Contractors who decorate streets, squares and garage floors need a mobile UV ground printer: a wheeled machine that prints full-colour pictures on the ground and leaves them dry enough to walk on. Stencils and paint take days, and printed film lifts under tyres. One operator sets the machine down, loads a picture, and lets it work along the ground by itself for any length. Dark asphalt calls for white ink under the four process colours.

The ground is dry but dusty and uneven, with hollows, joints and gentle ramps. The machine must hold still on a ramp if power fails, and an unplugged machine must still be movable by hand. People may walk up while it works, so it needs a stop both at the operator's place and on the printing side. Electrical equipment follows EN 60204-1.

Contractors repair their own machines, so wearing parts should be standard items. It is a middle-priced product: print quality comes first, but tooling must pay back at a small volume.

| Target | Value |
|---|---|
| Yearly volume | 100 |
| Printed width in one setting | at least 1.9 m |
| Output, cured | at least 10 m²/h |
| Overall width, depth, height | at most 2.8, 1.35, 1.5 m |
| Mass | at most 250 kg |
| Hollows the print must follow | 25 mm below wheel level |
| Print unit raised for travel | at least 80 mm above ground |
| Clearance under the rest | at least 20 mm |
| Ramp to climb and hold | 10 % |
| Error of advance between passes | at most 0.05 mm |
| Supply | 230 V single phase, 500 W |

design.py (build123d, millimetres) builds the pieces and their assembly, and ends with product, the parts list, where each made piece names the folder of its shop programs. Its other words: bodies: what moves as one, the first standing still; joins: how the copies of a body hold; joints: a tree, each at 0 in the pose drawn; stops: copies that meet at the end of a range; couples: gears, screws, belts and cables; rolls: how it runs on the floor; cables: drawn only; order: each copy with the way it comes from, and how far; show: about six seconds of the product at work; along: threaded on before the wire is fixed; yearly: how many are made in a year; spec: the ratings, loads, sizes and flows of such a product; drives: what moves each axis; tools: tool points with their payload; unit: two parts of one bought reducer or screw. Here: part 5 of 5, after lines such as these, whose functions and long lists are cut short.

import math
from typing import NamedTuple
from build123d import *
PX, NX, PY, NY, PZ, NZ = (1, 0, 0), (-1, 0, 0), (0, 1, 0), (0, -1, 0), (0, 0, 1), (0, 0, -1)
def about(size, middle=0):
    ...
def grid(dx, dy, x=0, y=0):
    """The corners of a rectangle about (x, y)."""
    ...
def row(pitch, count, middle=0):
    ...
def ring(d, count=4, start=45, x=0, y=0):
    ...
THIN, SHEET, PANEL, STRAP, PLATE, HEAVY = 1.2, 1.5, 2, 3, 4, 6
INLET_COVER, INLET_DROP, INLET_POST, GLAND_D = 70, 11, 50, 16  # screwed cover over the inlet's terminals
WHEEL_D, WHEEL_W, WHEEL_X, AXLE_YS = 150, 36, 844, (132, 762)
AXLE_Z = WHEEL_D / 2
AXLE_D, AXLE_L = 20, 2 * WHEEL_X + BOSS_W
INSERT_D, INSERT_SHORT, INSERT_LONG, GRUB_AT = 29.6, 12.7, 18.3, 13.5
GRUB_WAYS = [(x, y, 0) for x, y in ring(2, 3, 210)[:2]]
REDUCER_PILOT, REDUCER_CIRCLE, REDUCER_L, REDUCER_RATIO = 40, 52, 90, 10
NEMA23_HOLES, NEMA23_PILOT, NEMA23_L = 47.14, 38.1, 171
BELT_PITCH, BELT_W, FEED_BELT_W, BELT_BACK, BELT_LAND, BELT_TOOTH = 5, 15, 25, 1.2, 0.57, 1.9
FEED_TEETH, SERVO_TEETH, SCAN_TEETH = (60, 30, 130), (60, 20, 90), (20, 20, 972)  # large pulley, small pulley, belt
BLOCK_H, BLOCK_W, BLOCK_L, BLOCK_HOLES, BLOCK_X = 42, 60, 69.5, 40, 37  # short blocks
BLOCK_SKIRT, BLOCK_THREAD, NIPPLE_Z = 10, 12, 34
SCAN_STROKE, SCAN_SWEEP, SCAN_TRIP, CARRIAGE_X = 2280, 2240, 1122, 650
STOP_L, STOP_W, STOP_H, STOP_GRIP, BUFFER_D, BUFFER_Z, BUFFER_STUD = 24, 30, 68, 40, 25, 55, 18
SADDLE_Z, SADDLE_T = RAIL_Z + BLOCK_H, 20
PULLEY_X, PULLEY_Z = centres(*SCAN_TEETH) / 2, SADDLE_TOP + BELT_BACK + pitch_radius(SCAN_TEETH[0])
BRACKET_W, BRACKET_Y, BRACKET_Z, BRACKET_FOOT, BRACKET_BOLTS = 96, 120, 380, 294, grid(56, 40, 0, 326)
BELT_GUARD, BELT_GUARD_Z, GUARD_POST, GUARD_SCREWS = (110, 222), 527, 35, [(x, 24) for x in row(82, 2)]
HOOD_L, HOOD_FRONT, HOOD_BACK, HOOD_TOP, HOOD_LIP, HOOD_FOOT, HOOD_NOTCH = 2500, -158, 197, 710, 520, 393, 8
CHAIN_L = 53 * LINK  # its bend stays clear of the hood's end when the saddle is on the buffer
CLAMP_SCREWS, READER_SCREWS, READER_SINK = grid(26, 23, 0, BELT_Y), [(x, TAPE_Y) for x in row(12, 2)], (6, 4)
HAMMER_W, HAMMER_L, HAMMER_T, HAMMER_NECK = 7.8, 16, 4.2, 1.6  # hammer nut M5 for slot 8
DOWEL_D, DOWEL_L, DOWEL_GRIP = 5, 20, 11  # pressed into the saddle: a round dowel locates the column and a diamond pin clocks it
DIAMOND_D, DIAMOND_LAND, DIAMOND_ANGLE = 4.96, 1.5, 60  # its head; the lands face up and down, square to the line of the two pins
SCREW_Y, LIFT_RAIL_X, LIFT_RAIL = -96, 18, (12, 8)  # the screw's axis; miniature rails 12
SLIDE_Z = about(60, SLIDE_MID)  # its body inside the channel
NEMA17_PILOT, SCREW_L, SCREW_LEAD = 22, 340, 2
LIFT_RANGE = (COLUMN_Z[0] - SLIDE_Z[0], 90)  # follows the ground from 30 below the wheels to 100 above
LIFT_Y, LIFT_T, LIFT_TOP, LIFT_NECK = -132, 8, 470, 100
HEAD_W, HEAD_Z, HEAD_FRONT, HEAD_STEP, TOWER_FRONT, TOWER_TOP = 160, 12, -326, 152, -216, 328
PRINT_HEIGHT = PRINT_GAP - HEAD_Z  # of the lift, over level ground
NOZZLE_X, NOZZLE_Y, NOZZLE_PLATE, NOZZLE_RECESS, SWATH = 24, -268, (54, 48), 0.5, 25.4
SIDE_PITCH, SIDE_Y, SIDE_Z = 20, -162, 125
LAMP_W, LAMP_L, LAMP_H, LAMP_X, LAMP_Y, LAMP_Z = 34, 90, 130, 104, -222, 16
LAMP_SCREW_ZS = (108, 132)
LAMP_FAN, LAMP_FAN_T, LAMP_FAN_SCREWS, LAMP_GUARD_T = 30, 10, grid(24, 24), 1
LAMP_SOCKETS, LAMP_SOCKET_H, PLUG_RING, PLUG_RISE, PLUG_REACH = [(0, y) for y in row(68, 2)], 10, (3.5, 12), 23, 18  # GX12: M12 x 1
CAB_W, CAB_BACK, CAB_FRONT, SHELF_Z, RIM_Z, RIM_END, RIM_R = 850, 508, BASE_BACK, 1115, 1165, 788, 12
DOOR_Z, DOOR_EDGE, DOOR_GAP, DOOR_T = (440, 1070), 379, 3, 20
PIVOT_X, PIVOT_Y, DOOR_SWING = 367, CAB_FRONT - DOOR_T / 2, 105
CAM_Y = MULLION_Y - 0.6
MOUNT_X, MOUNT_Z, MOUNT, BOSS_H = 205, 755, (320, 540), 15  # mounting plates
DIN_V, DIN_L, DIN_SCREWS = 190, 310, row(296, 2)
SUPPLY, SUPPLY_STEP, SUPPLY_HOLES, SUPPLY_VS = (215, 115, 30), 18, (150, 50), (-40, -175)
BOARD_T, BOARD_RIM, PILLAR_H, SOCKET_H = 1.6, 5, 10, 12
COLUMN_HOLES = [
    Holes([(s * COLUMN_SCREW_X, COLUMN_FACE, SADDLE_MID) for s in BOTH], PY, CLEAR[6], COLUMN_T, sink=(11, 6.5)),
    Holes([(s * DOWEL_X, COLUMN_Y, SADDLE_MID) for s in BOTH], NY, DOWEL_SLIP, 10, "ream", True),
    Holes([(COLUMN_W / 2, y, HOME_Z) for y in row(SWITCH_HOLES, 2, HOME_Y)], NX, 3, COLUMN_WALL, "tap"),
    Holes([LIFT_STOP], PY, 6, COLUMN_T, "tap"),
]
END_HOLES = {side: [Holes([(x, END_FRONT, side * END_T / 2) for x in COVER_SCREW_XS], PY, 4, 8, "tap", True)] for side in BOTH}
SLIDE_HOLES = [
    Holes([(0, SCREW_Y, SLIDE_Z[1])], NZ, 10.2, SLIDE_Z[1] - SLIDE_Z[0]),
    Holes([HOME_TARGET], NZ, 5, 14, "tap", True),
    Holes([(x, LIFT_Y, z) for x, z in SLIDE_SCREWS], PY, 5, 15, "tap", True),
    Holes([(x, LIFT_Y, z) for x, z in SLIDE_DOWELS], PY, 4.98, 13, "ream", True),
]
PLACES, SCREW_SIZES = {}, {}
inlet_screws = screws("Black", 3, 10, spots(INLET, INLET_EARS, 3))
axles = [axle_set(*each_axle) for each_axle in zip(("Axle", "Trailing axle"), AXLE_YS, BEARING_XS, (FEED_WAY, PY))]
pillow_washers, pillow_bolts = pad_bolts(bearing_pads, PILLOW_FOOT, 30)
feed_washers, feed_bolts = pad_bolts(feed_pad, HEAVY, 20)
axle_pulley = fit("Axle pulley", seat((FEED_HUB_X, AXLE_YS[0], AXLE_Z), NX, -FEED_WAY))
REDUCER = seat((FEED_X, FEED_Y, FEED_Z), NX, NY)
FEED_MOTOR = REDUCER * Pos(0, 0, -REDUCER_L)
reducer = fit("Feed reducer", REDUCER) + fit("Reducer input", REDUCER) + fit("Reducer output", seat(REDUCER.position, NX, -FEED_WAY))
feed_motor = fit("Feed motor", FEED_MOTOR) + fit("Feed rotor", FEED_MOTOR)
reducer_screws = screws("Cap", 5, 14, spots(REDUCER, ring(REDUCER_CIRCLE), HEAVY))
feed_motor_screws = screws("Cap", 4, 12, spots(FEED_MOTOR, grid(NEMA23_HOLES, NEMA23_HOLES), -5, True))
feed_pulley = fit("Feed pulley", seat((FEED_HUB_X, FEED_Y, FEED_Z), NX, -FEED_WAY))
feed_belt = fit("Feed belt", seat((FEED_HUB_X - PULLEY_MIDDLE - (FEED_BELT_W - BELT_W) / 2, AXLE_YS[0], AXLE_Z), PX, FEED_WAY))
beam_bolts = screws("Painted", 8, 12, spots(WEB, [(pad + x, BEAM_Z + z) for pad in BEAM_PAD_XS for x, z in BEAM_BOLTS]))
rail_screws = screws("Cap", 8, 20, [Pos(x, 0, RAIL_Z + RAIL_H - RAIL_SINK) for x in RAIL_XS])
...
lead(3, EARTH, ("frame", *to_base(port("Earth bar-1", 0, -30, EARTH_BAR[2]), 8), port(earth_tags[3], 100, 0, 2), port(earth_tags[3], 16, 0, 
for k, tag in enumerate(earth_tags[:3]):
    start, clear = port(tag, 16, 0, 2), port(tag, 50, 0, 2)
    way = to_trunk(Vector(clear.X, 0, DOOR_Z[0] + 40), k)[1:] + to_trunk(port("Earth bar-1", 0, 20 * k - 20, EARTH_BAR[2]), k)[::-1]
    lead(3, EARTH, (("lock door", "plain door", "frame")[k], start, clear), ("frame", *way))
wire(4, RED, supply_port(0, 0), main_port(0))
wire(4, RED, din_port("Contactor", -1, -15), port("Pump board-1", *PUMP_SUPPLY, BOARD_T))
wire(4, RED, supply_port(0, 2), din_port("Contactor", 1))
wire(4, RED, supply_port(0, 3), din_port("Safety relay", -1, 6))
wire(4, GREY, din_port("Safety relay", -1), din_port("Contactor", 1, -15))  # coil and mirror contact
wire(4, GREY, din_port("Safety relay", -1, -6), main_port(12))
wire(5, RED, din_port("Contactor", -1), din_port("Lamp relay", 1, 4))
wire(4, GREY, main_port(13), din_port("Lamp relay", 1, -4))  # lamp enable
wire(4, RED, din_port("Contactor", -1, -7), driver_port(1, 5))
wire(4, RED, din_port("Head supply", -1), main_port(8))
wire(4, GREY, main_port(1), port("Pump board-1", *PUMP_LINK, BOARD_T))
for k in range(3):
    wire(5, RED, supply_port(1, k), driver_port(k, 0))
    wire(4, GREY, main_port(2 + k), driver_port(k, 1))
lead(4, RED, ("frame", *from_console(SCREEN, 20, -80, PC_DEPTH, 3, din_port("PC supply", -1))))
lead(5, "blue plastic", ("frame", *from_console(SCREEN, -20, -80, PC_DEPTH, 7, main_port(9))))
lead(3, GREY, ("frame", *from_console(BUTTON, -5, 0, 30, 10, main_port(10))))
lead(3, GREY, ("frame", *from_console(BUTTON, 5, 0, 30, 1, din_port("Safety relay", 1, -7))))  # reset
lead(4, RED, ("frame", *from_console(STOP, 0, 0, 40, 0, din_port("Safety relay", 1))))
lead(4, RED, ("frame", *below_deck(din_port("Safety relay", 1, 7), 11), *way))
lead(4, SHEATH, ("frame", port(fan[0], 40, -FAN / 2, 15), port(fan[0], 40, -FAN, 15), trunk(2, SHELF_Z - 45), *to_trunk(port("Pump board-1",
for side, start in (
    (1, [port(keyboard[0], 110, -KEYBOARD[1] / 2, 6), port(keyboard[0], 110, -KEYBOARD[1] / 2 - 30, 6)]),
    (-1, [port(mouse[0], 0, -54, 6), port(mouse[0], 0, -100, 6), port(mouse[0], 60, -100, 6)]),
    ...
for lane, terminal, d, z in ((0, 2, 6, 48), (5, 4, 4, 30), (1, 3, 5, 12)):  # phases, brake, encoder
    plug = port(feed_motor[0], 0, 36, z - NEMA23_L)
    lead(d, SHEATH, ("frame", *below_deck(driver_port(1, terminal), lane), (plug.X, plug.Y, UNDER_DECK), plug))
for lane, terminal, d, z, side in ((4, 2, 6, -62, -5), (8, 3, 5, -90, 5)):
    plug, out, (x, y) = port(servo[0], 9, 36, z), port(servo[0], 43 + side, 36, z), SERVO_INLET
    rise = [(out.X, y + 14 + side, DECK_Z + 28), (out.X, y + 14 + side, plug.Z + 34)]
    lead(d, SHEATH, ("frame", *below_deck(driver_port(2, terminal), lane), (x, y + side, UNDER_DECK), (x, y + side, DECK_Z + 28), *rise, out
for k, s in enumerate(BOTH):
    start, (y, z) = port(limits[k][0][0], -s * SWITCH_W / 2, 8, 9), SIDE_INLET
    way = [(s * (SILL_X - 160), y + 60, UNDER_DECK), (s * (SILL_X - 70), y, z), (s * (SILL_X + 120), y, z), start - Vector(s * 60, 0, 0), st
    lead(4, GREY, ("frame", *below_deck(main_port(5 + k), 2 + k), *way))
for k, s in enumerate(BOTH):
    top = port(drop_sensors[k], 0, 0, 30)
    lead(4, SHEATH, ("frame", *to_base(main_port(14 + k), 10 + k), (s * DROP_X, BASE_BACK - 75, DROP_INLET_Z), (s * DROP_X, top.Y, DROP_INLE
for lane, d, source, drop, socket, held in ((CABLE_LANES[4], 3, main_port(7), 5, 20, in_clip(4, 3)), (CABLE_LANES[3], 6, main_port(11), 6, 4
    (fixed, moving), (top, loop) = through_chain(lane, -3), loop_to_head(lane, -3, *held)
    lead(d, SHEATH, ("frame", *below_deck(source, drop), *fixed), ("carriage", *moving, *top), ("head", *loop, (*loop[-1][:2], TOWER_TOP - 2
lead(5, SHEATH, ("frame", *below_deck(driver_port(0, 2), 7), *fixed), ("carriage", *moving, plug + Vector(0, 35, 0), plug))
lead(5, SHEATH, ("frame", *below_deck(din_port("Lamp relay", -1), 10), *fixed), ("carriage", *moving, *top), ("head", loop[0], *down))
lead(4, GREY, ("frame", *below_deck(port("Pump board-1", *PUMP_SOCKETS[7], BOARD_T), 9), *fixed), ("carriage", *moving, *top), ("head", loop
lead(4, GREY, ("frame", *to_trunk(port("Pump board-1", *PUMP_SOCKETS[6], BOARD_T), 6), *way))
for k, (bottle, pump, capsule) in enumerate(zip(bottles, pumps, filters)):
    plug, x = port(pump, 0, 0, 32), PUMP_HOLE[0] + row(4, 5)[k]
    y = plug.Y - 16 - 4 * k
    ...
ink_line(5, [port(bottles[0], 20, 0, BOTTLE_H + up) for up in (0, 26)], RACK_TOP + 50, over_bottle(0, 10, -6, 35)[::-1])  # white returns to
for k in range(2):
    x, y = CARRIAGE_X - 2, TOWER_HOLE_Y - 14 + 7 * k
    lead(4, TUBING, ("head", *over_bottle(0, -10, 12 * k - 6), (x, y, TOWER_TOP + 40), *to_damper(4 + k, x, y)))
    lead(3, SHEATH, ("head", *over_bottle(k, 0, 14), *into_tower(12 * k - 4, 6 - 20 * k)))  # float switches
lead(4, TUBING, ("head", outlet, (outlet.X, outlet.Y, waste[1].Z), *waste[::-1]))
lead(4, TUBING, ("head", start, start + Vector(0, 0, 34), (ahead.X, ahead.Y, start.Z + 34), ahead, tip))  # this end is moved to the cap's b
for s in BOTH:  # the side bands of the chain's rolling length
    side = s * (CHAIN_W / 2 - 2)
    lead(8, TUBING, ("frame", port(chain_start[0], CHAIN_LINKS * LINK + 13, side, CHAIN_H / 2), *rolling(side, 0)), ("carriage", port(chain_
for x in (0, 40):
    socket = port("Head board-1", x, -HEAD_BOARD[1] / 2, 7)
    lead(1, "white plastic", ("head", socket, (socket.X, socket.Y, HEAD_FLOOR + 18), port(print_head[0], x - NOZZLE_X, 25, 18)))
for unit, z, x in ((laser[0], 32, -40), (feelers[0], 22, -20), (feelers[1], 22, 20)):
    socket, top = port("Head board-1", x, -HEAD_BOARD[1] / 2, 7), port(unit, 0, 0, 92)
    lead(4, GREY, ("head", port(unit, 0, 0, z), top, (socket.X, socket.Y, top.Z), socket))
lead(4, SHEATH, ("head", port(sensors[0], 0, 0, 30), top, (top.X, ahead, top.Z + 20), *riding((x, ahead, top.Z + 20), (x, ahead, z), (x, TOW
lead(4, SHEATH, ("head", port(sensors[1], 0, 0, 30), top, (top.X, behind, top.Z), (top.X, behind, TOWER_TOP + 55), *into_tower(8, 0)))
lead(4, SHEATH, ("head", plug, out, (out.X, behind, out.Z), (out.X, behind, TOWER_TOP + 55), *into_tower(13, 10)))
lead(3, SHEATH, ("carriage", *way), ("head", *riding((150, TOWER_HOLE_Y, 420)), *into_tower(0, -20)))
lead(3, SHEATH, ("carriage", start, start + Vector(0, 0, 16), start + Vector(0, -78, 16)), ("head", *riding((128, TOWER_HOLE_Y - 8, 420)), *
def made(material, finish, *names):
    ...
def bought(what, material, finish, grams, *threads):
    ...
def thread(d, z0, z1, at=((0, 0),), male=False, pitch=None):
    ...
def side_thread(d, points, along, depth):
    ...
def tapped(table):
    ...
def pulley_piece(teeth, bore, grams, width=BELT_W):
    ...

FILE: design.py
def belt_piece(teeth, grams, width=BELT_W, material="rubber"):
    return {**bought(f"timing belt HTD 5M, {material} with steel cords, {width} wide, endless, {teeth * BELT_PITCH} long", material, "black rubber", grams), "flexible": True}


def hinge(name, moves, at, axis, on="frame", **more):
    return {"name": name, "type": "hinge", "on": on, "moves": moves, "at": list(at), "axis": list(axis), **more}


ORANGE, BLACK, BLACK_ANODISED = "#e4601f paint", "black plastic", "#1c1c1e anodised aluminium"
SCREW_KINDS = {"Cap": ("ISO4762", "blackened steel"), "Button": ("ISO7380", "zinc steel"), "Black": ("ISO7380", "blackened steel"), "Painted": ("ISO7380", ORANGE)}
WHEEL_UNIT = "polyurethane drive wheel 150 x 36, 95 Shore A, aluminium centre, bore 20 H7 with keyway, 300 kg"
PILLOW_UNIT = "pillow block bearing unit UCP204, shaft 20"
REDUCER_UNIT = "planetary gearbox 60, 10:1, 20 N m, 40 peak, with clamp hub for NEMA 23"
FEED_UNIT = "closed-loop stepper motor NEMA 23, 57 x 112, 3 N m, 48 V 4.2 A, with encoder and 24 V spring brake of 2 N m with hand release"
SERVO_UNIT = "servo motor 60 flange, 48 V 200 W, 0.64 N m, 3000 rpm, with encoder"
LIFT_UNIT = "lead screw linear module, 110 wide, on two miniature rails, with stepper motor NEMA 17, 1.7 A, Tr8 x 2"
RAIL_UNIT = "low profile rail 30 with two short blocks, 2440 long, 16.4 kN"
CHAIN_UNIT = f"drag chain 18 x 42, R50, {CHAIN_L} long, with end brackets"
LAMP_UNIT = "air-cooled UV LED curing lamp 395 nm, 24 V 80 W, with fan, dimmer and thermal cut-out"
PC_UNIT = "industrial panel PC with touchscreen, 12 V 25 W"
LOCK_UNIT = "quarter-turn cam lock with plate 38 x 118"
HEADER_UNIT = "sealed header ink bottle 250 ml with float switch and return dip tube"
WASTE_UNIT = "vented waste ink bottle 250 ml with float switch"
NOZZLES = [CARRIAGE_X + NOZZLE_X, NOZZLE_Y, HEAD_Z]
SWEEP = about(SCAN_SWEEP, -CARRIAGE_X)  # 35 of run-up, 2100 printed, and 105 until the lamp has passed the last dots
ADVANCE = math.degrees(SWATH / WHEEL_D)  # half a swath, for two passes

product = {
    "name": "Mobile UV ground printer",
    "yearly": 100,
    "pieces": {
        **made("mild steel S235", ORANGE, "Sill", "Frame post", "Top rail", "Bearing pad", "Beam pad", "Hood post", "Beam", "Beam rib", "Servo bracket", "Idler bracket", "Bracket gusset", "Feed bracket"),
        **made("mild steel S235", ORANGE, "Rail strip", "Cabinet foot", "Door rail", "Door stay", "Hood stiffener", "Hood cleat", "Harness guide"),
        **made("mild steel S235", ORANGE, "Frame strut", "Stub post", "Beam brace", "Tray bracket", "Tension lug", "Cheek lug", "Pump tab", "Lid ledge", "Lid stop"),
        **made("steel DC01", ORANGE, "Base shell", "Base side", "Hood", "Hood end", "Chain tray", "Belt guard", "Pulley guard", "Head cover", "Head cheek", "Bottle tray", "Bottle nest", "Bottle cover", "Sensor bracket", "Head cap"),
        **made("steel DC01", ORANGE, "Cabinet shell", "Cabinet front", "Console cheek", "Shelf", "Mullion", "Lock door", "Plain door", "Door rebate", "Ink box", "Ink lid", "Hood stop end"),
        **made("mild steel S235", "black paint", "Lamp bracket"),
        **made("mild steel S235", "zinc steel", "Chain arm", "Lock cam", "Scan flag", "Cable bridge"),
        **made("galvanised steel DX51D", "zinc steel", "Power plate", "Control plate", "Ink rack", "Inlet cover"),
        **made("steel C45", "black paint", "Axle", "Trailing axle"),
        **made("steel C45", "blackened steel", "Drive shaft", "Idler shaft"),
        **made("free-cutting steel 11SMnPb30", "brass", "Wheel cap"),
        **made("aluminium 6061-T6", BLACK_ANODISED, "Wheel spacer", "End stop", "Head plate", "Head rib", "Cap seat"),
        **made("aluminium 6061-T6", "anodised aluminium", "Saddle", "Bearing cartridge", "Scale bar"),
        **made("aluminium 6061-T6", ORANGE, "Lift plate"),
        **made("foam", "black rubber", "Cap seal"),
        **made("FR4", "green plastic", "Pump board"),
        **{name: {"bought": f"{SCREW_KINDS[kind][0]} M{d}x{length}", "finish": SCREW_KINDS[kind][1]} for name, (kind, d, length) in SCREW_SIZES.items()},
        "Set screw": {"bought": "ISO4026 M5x6"},
        "Bearing set screw": {"bought": "ISO4026 M6x6"},
        "Nut M3": {"bought": "ISO4032 M3"},
        "Nut M4": {"bought": "ISO4032 M4"},
        "Nut M5": {"bought": "ISO4032 M5"},
        "Washer M5": {"bought": "ISO7089 M5"},
        "Washer M6": {"bought": "ISO7089 M6", "finish": ORANGE},
        "Washer M10": {"bought": "ISO7089 M10"},
        "Clinch nut M3": {"bought": "CLINCH M3"},
        "Clinch nut M4": {"bought": "CLINCH M4"},
        "Clinch nut M6": {"bought": "CLINCH M6"},
        "Dowel": {"bought": "ISO2338 5x20"},
        "Diamond pin": bought(f"diamond locating pin, hardened and ground, shank {DOWEL_D} m6 x {DOWEL_GRIP}, head {DIAMOND_D} x {DOWEL_L - DOWEL_GRIP}", "bearing steel", "ground steel", 3),
        "Datum pin": {"bought": "ISO2338 3x12"},
        "Cap magnet": {"bought": "MAGNET 15x5"},
        "Cable gland": {"bought": "GLAND M16"},
        "Bearing inner ring": {"bought": "BEARING 6001"},
        "Bearing outer ring": {"bought": "BEARING 6001"},
        "Weld boss": bought("round-base weld nut M6, 20 x 15", "mild steel", ORANGE, 7, thread(6, BOSS_H, 3)),
        "Earth stud": bought("weld stud M4 x 8", "mild steel", "copper", 1, thread(4, 1, 8, male=True)),
        "Ring tag": bought("ring terminal M4, 2.5 mm2", "copper", "tin", 1),
        "Panel nut": bought("panel nut M22 x 1", "brass", "chrome", 7, thread(22, 0, 4)),
        "Sensor nut": bought("panel nut M18 x 1", "brass", "blackened steel", 7, thread(18, 0, 4)),
        "Pivot screw": bought("shoulder screw 6 x 5, M5", "steel", "zinc steel", 4, thread(5, 0, -5, male=True)),
        "Pivot washer": bought("nylon spacer washer 6.2 x 12 x 3", "PA6", "white plastic", 0.3),
        "Board pillar": bought("hexagon standoff M3 x 10, male and female", "brass", "brass", 2, thread(3, 0, -6, male=True), thread(3, PILLAR_H, PILLAR_H - 7)),
        "Guard pillar": bought("hexagon standoff M3 x 35, male and female", "brass", "brass", 7, thread(3, 0, -6, male=True), thread(3, GUARD_POST, GUARD_POST - 7)),
        "Inlet pillar": bought("hexagon standoff M3 x 50, male and female", "brass", "brass", 10, thread(3, 0, -6, male=True), thread(3, INLET_POST, INLET_POST - 7)),
        "Key": bought("parallel key DIN 6885 A 6 x 6 x 28", "steel C45", "bright steel", 7),
        "Shaft key": bought("parallel key DIN 6885 A 4 x 4 x 20", "steel C45", "bright steel", 2.4),
        "Skew screw": bought("cam screw M4, head 8, throw 0.5", "steel", "blackened steel", 2, thread(4, 0, -7, male=True)),
        "Magnet keeper": bought("zinc-plated steel keeper disc 15 x 2", "mild steel", "zinc steel", 3),
        "Hose barb": bought("brass hose tail M5 for 4 mm tube", "brass", "brass", 3.4, thread(5, 0, -4.5, male=True)),
        "Grease nipple": bought("cone grease nipple M6 to DIN 71412", "steel", "zinc steel", 3.1, thread(6, 0, -5.5, male=True)),
        "Large grommet": bought("rubber grommet 50 x 44 x 1.5", "rubber", "black rubber", 5),
        "Grommet": bought("rubber grommet 30 x 24 x 1.5", "rubber", "black rubber", 3),
        "Small grommet": bought("rubber grommet 12 x 8 x 1.5", "rubber", "black rubber", 0.5),
        "Guide grommet": bought("rubber grommet 50 x 44 x 3", "rubber", "black rubber", 6),
        "Blind grommet": bought("blind rubber grommet 30 x 1.5", "rubber", "black rubber", 4),
        "Edge trim": bought("self-adhesive rubber edge trim for 1.5 sheet, 150 long", "rubber", "black rubber", 4),
        "Cable clip": bought("nylon P-clip 16 mm, 12 wide, M5, black", "PA6", BLACK, 1.64),
        "Hammer nut": bought("hammer nut for profile 30, slot 8, M5, steel", "mild steel", "zinc steel", 3.6, thread(5, HAMMER_NECK, -HAMMER_T)),
        "Gland nut": bought("gland locknut M16 x 1.5", "PA6", "grey plastic", 1.3, thread(GLAND_D, 0, 5, pitch=1.5)),
        "Wheel hub": bought(WHEEL_UNIT, "aluminium", "black paint", 760),
        "Tyre": bought(WHEEL_UNIT, "TPU", "#263c68 plastic", 415),
        "Pillow block": bought(PILLOW_UNIT, "cast iron", "green paint", 580),
        "Pillow insert": bought(PILLOW_UNIT, "bearing steel 100Cr6", "bright steel", 72, *[side_thread(6, [(x * INSERT_D / 2, y * INSERT_D / 2, GRUB_AT)], (-x, -y, 0), (INSERT_D - AXLE_D) / 2) for x, y, _ in GRUB_WAYS]),
        "Feed reducer": bought(REDUCER_UNIT, "steel", "aluminium", 850, thread(5, 0, -10, ring(REDUCER_CIRCLE)), thread(4, -REDUCER_L, 10 - REDUCER_L, grid(NEMA23_HOLES, NEMA23_HOLES))),
        "Reducer input": bought(REDUCER_UNIT, "steel", "bright steel", 100),
        "Reducer output": bought(REDUCER_UNIT, "steel", "bright steel", 150),
        "Feed motor": bought(FEED_UNIT, "laminated steel", "black paint", 2100),
        "Feed rotor": bought(FEED_UNIT, "steel", "bright steel", 40),
        "Scan servo": bought(SERVO_UNIT, "aluminium", "black paint", 850),
        "Servo rotor": bought(SERVO_UNIT, "steel", "bright steel", 210),
        "Axle pulley": pulley_piece(FEED_TEETH[0], AXLE_D, 540, FEED_BELT_W),
        "Feed pulley": pulley_piece(FEED_TEETH[1], 14, 125, FEED_BELT_W),
        "Servo pulley": pulley_piece(SERVO_TEETH[1], 14, 38),
        "Reduction pulley": pulley_piece(SERVO_TEETH[0], 12, 370),
        "Scan pulley": pulley_piece(SCAN_TEETH[0], 12, 40),
        "Feed belt": belt_piece(FEED_TEETH[2], 70, FEED_BELT_W, "TPU"),
        "Servo belt": belt_piece(SERVO_TEETH[2], 27),
        "Scan belt": belt_piece(SCAN_TEETH[2], 290),
        "Belt clamp": bought("toothed belt clamp plate HTD 5M, 15 wide", "aluminium", "aluminium", 28),
        "Scan rail": bought(RAIL_UNIT, "bearing steel", "ground steel", 10300),

        "Rail block": bought(
            RAIL_UNIT, "bearing steel", "ground steel", 450,
            thread(8, BLOCK_H, BLOCK_H - BLOCK_THREAD, [(0, y) for y in row(BLOCK_HOLES, 2)]), side_thread(6, [(BLOCK_L / 2, 0, NIPPLE_Z)], NX, 7)),
        "Buffer": bought("rubber stop buffer 25 x 20 with stud M6", "rubber", "black rubber", 24, thread(6, 0, -BUFFER_STUD, male=True)),
        "Magnetic tape": bought("self-adhesive magnetic scale tape 10 x 1.4, 2328 long", "stainless steel", "dark grey plastic", 140),
        "Scale reader": bought("magnetic linear encoder read head 5 um, 5 V, gap 0.1 to 2", "aluminium", "dark grey paint", 60, thread(3, 0, -6, [(x, 0) for x, _ in READER_SCREWS])),
        "Limit switch": bought("inductive proximity sensor, block 18 x 18, 24 V, 5 mm", "PBT", "yellow plastic", 30),
        "Chain fixed end": bought(CHAIN_UNIT, "PA6-GF30", BLACK, 110),
        "Chain moving end": bought(CHAIN_UNIT, "PA6-GF30", BLACK, 25),
        "Lift column": bought(LIFT_UNIT, "aluminium", "anodised aluminium", 2200, *tapped(COLUMN_HOLES)),
        "Lift cover": bought(LIFT_UNIT, "aluminium", "anodised aluminium", 200),
        "Lift foot": bought(LIFT_UNIT, "aluminium", BLACK_ANODISED, 250, *tapped(END_HOLES[-1])),
        "Lift crown": bought(LIFT_UNIT, "aluminium", BLACK_ANODISED, 220, *tapped(END_HOLES[1])),
        "Lift slide": bought(LIFT_UNIT, "aluminium", BLACK_ANODISED, 1020, *tapped(SLIDE_HOLES)),
        "Lift rail": bought(LIFT_UNIT, "bearing steel", "ground steel", 210),
        "Lift motor": bought(LIFT_UNIT, "laminated steel", "black paint", 340),
        "Lift screw": bought(LIFT_UNIT, "stainless steel 304", "rolled steel", 125, thread(8, 3, SCREW_L - 10, male=True, pitch=SCREW_LEAD)),
        "Lift nut": bought(LIFT_UNIT, "brass", "brass", 14, thread(8, -10, 5, pitch=SCREW_LEAD)),
        "Screw bush": bought(LIFT_UNIT, "sintered bronze", "bronze", 4),
        "Print head": bought("piezo inkjet print head, 6 channels, 25.4 mm swath, 42 V", "PPS", BLACK, 110),
        "Damper": bought("UV ink damper with self-sealing pressure valve", "PP", BLACK, 8),
        "Laser pointer": bought("cross-line laser module M12 x 1, 5 V 1 mW", "brass", "brass", 20, thread(12, 0, 0.5 - LIFT_T, male=True)),
        "UV lamp": bought(
            LAMP_UNIT, "aluminium", "black paint", 500, thread(3, LAMP_H, LAMP_H - 7, [(x, y - LAMP_L / 2) for x, y in LAMP_FAN_SCREWS]),
            side_thread(4, [(0, 0, z - LAMP_Z) for z in LAMP_SCREW_ZS], NY, 8), side_thread(4, [(LAMP_W / 2, y, SIDE_Z - LAMP_Z) for y in row(SIDE_PITCH, 2, -LAMP_L / 2)], NX, 8)),
        "Lamp fan": bought(LAMP_UNIT, "PBT", BLACK, 8),
        "Lamp socket": bought(LAMP_UNIT, "zinc", "nickel", 6, thread(12, LAMP_SOCKET_H, 3, male=True)),
        "Lamp guard": bought("finger guard 30", "steel", "nickel", 3),
        "Lamp power plug": bought("elbow aviation plug GX12-2, 5 A", "zinc", "nickel", 16, thread(12, PLUG_RING[0], LAMP_SOCKET_H)),
        "Lamp signal plug": bought("moulded elbow aviation plug GX12-4, 5 A", "PA6", BLACK, 9, thread(12, PLUG_RING[0], LAMP_SOCKET_H)),
        "Floor sensor": bought("ultrasonic distance sensor M18 x 1, 24 V, 30 to 300 mm", "brass", "brass", 45, thread(18, -20, 25, male=True)),
        "Touch switch": bought("ball plunger touch switch M6, 24 V, normally closed", "stainless steel", "bright steel", 6, thread(6, 0, 0.5 - LIFT_T, male=True)),
        "Header bottle": bought(HEADER_UNIT, "HDPE", BLACK, 50),
        "Header cap plate": bought(HEADER_UNIT, "aluminium", "aluminium", 4),
        "Waste bottle": bought(WASTE_UNIT, "HDPE", BLACK, 50),
        "Waste cap plate": bought(WASTE_UNIT, "aluminium", "aluminium", 4),
        "Suction pump": bought("self-priming diaphragm ink pump 24 V 3 W, 0.5 bar of suction", "PP", "zinc steel", 240),
        "White bottle": bought("opaque UV ink bottle 700 ml, filled, with vented cap, dip tube, return port and stirrer 24 V 2 W", "HDPE", BLACK, 950),
        "Ink bottle": bought("opaque UV ink bottle 700 ml, filled, with vented cap and dip tube", "HDPE", BLACK, 780),
        "Ink pump": bought("diaphragm ink pump 24 V 3 W, with relief bypass at 0.3 bar", "PP", "dark grey plastic", 85),
        "Ink filter": bought("capsule ink filter 10 um with Luer cone", "PP", BLACK, 10),
        "Head board": bought("print kit head board with fibre port, 24 V and 42 V, 15 W", "FR4", "green plastic", 130),
        "Main board": bought("print kit main board with fibre port and motion outputs, 24 V 8 W", "FR4", "green plastic", 220),
        "Servo driver": bought("servo driver 48 V, 6 A, 18 A peak, with braking resistor", "aluminium", "black paint", 320),
        "Feed driver": bought("closed-loop stepper driver 48 V 5 A, with brake output", "aluminium", "black paint", 290),
        "Lift driver": bought("stepper driver 48 V 3 A", "aluminium", "black paint", 260),
        "Logic supply": bought("enclosed power supply 90 to 264 V AC, 24 V 200 W", "aluminium", "aluminium", 660, thread(4, 0, 5, grid(*SUPPLY_HOLES))),
        "Drive supply": bought("enclosed power supply 90 to 264 V AC, 48 V 350 W", "aluminium", "aluminium", 760, thread(4, 0, 5, grid(*SUPPLY_HOLES))),
        "PC supply": bought("DIN rail power supply 12 V 60 W", "PC", "blue plastic", 330),
        "Head supply": bought("DIN rail power supply 42 V 60 W", "PC", "blue plastic", 330),
        "Breaker": bought("two-pole earth-leakage circuit breaker and main switch 230 V 10 A 30 mA", "PA6", "white plastic", 200),
        "Contactor": bought("three-pole contactor 12 A with mirror contact, coil 24 V with suppressor", "PA6", "grey plastic", 330),
        "Safety relay": bought("DIN rail safety relay 24 V, two channels, monitored manual reset, instant and delayed contacts 6 A", "PA6", "yellow plastic", 190),
        "Lamp relay": bought("DIN rail solid-state relay 24 V DC 10 A, normally off, input 5 to 24 V", "PA6", BLACK, 90),
        "Terminal row": bought("DIN rail terminal block, 8 poles, 24 A", "PA6", "grey plastic", 90),
        "Mains filter": bought("mains filter 250 V 10 A", "steel", "tin", 200),
        "Earth bar": bought("earth terminal bar, 6 ways", "brass", "brass", 80),
        "DIN rail": bought(f"top-hat rail EN 60715 35 x 7.5, {DIN_L} long", "steel", "zinc steel", 100),
        "Mains inlet": bought("IEC inlet C14 with fuse, 250 V 10 A, screwed", "PA6", BLACK, 20),
        "Panel PC": bought(PC_UNIT, "aluminium", "black paint", 2600),
        "Touchscreen": bought(PC_UNIT, "glass", "#4f8fc4 plastic", 280),
        "Power button": bought("stainless panel push button 22, momentary, 2 NO, 24 V", "stainless steel", "chrome", 35, thread(22, 0, -15, male=True)),
        "Emergency stop": bought("emergency stop 22, mushroom 40, twist release, 2 NC", "PA6", "#8c1710 plastic", 45, thread(22, 0, -15, male=True)),
        "Fan": bought("fan 120 x 25, 24 V 3 W", "PBT", BLACK, 140),
        "Fan guard": bought("finger guard 120", "ABS", BLACK, 14),
        "Lock body": bought(LOCK_UNIT, "zinc", "chrome", 150, thread(22, 0, -DOOR_T, male=True)),
        "Lock plug": bought(LOCK_UNIT, "zinc", "dark grey paint", 30, thread(5, CAM_Y - CAB_FRONT - PLATE + 0.2, CAM_Y - CAB_FRONT + 7)),
        "Keyboard": bought("compact USB keyboard 5 V", "ABS", "#aeb4bd plastic", 420),
        "Mouse": bought("USB mouse 5 V", "ABS", BLACK, 90),
    },
    "bodies": BODIES,
    "joins": JOINS,
    "joints": [
        hinge("feed", "drive axle", (0, AXLE_YS[0], AXLE_Z), NX),
        hinge("trail", "trailing axle", (0, AXLE_YS[1], AXLE_Z), NX),
        hinge("feed output", "feed output", REDUCER.position, NX),
        hinge("feed rotor", "feed rotor", FEED_MOTOR.position, NX),
        {"name": "scan", "type": "slide", "on": "frame", "moves": "carriage", "at": [CARRIAGE_X, 0, SADDLE_Z], "axis": PX, "range": about(SCAN_STROKE, -CARRIAGE_X)},
        hinge("scan shaft", "scan shaft", (-PULLEY_X, BRACKET_Y, PULLEY_Z), NY),
        hinge("servo rotor", "servo rotor", SERVO.position, NY),
        hinge("idler", "idler", (PULLEY_X, BRACKET_Y, PULLEY_Z), NY),
        {"name": "lift", "type": "slide", "on": "carriage", "moves": "head", "at": [CARRIAGE_X, SCREW_Y, SLIDE_Z[1]], "axis": PZ, "range": LIFT_RANGE},
        hinge("lift screw", "lift screw", LIFT_MOTOR.position, PZ, "carriage"),
        hinge("lock door", "lock door", (-PIVOT_X, PIVOT_Y, DOOR_Z[0]), PZ, range=[0, DOOR_SWING], after={"lock": 90}),
        hinge("plain door", "plain door", (PIVOT_X, PIVOT_Y, DOOR_Z[0]), NZ, range=[0, DOOR_SWING], after={"lock": 90, "lock door": 90}),
        hinge("lock", "lock cam", LOCK.position, PY, "lock door", range=[0, 90], holds_by=lock),
    ],
    "stops": [
        *[{"joint": "scan", "at": end, "between": [*saddle, buffer]} for end, buffer in zip(about(SCAN_STROKE, -CARRIAGE_X), buffers)],
        {"joint": "lift", "at": LIFT_RANGE[0], "between": slide + lift_foot},
        {"joint": "lift", "at": LIFT_RANGE[1], "between": slide + lift_stop},
        {"joint": "lock door", "at": DOOR_SWING, "between": [stays[0], stay_pins[0]]},
        {"joint": "plain door", "at": DOOR_SWING, "between": [stays[2], stay_pins[2]]},
    ],
    "couples": [
        {"follows": "feed output", "drive": "feed", "ratio": FEED_TEETH[0] / FEED_TEETH[1], "between": feed_pulley + axle_pulley, "belt": feed_belt[0]},
        {"follows": "feed rotor", "drive": "feed output", "ratio": REDUCER_RATIO, "between": reducer[1:], "unit": True},
        {"follows": "scan shaft", "drive": "scan", "ratio": 360 / (SCAN_TEETH[0] * BELT_PITCH), "between": drive_end["pulley"] + clamp, "belt": scan_belt[0]},
        {"follows": "idler", "drive": "scan shaft", "ratio": 1, "between": idler_end["pulley"] + drive_end["pulley"], "belt": scan_belt[0]},
        {"follows": "servo rotor", "drive": "scan shaft", "ratio": SERVO_TEETH[0] / SERVO_TEETH[1], "between": servo_pulley + large_pulley, "belt": servo_belt[0]},
        {"follows": "lift screw", "drive": "lift", "ratio": -360 / SCREW_LEAD, "between": lift_motor[1:] + lift_nut, "unit": True},
    ],
    "rolls": {"along": PY, "wheels": [["feed", *axles[0]["tyres"]], ["trail", *axles[1]["tyres"]]], "driven_by": "feed"},
    "drives": [
        {"joint": "feed", "by": feed_motor, "rated": 25, "peak": 45, "speed": 80, "brake": True},
        {"joint": "scan", "by": servo, "rated": 110, "peak": 270, "speed": 700},
        {"joint": "lift", "by": lift_motor, "rated": 200, "peak": 250, "speed": 20},
    ],
    "tools": [{"on": print_head[0], "at": NOZZLES, "payload_kg": 0.5}],
    # Mains, 90 to 246 V AC, 10 A: fused inlet under its screwed cover, gland, earth-leakage breaker, filter, terminal row. The earth bar bonds base, cabinet and both doors by studs.
    # Stop: both emergency stops open the two channels of the safety relay. Its instant contact has the main board halt the job, put out the lamp and brake
    #   all axes; 0.2 s later it drops the contactor, and with it the 48 V and 42 V supplies, lamp, pumps and the feed brake's release. After a stop or a loss
    #   of mains all stays off until the power button resets the relay, which first checks the contactor's mirror contact; the job then needs a new start.
    # 48 V, 7.3 A, drive supply behind the contactor: servo driver (6 A, 18 A peak) to the scan servo and its encoder; feed driver (5 A) to the feed
    #   motor and its encoder, both by cables under the deck; lift driver (3 A) to the lift motor through the chain. The lift's screw locks itself.
    # 24 V, 8.3 A, logic supply: main board, safety relay and coil; through the contactor's third pole the lamp relay, the feed driver's brake output (0.2 A)
    #   and the pump board with five ink pumps, fan, stirrer and suction pump (1 A).
    # UV lamp, 3.3 A: by the lamp relay, which is off at rest. The main board enables it only while the carriage runs a pass and both floor sensors
    #   find the ground within 10 of the head.
    # 42 V, 1.4 A, head supply behind the contactor: by the main board and the 6 mm chain cable, with 24 V and earth, to the head board; two flat cables to the head.
    # 12 V, 5 A, PC supply: panel PC, with keyboard and mouse on USB and Ethernet to the main board.
    # Main board: step and direction to three drivers, both scan limits, power button, stop signal, lamp enable, serial link to the pump board, fibre to the head board.
    #   With the lift above 25, where its plate nears the hood's lip, the scan only creeps.
    #   Two drop sensors at the rear corners stop the feed where the floor lies more than 40 below the wheels, or where they give no echo.
    # Head board: scale reader, lift home switch, two floor sensors, two float switches, the lamp's overheat signal, laser pointer, and two touch switches,
    #   which zero the printing height on the ground and stop the scan if they touch in a pass.
    # Ink: bottle, pump, filter, chain, damper, head. White is stirred in its bottle and pumped through the header bottle and back; the header feeds two dampers.
    #   To prime or clean, the suction pump draws through cap, nozzles and dampers into the waste bottle. The nozzle plate is wiped by hand.
    "cables": CABLES,
    "order": ORDER,
    "show": [
        {"move": {"lift": PRINT_HEIGHT}, "seconds": 0.6},
        {"move": {"scan": SWEEP[0]}, "seconds": 2.7},
        {"move": {"feed": ADVANCE}, "seconds": 0.4},
        {"move": {"scan": SWEEP[1]}, "seconds": 3.3},
        {"move": {"lift": 20, "feed": 110, "scan": 0}, "seconds": 1.6},
        {"move": {"lift": 58, "feed": 250}, "seconds": 2},
    ],
    "spec": {"size": [HOOD_L, None, None], "grams": 225000, "volts": 230, "watts": 500},
}
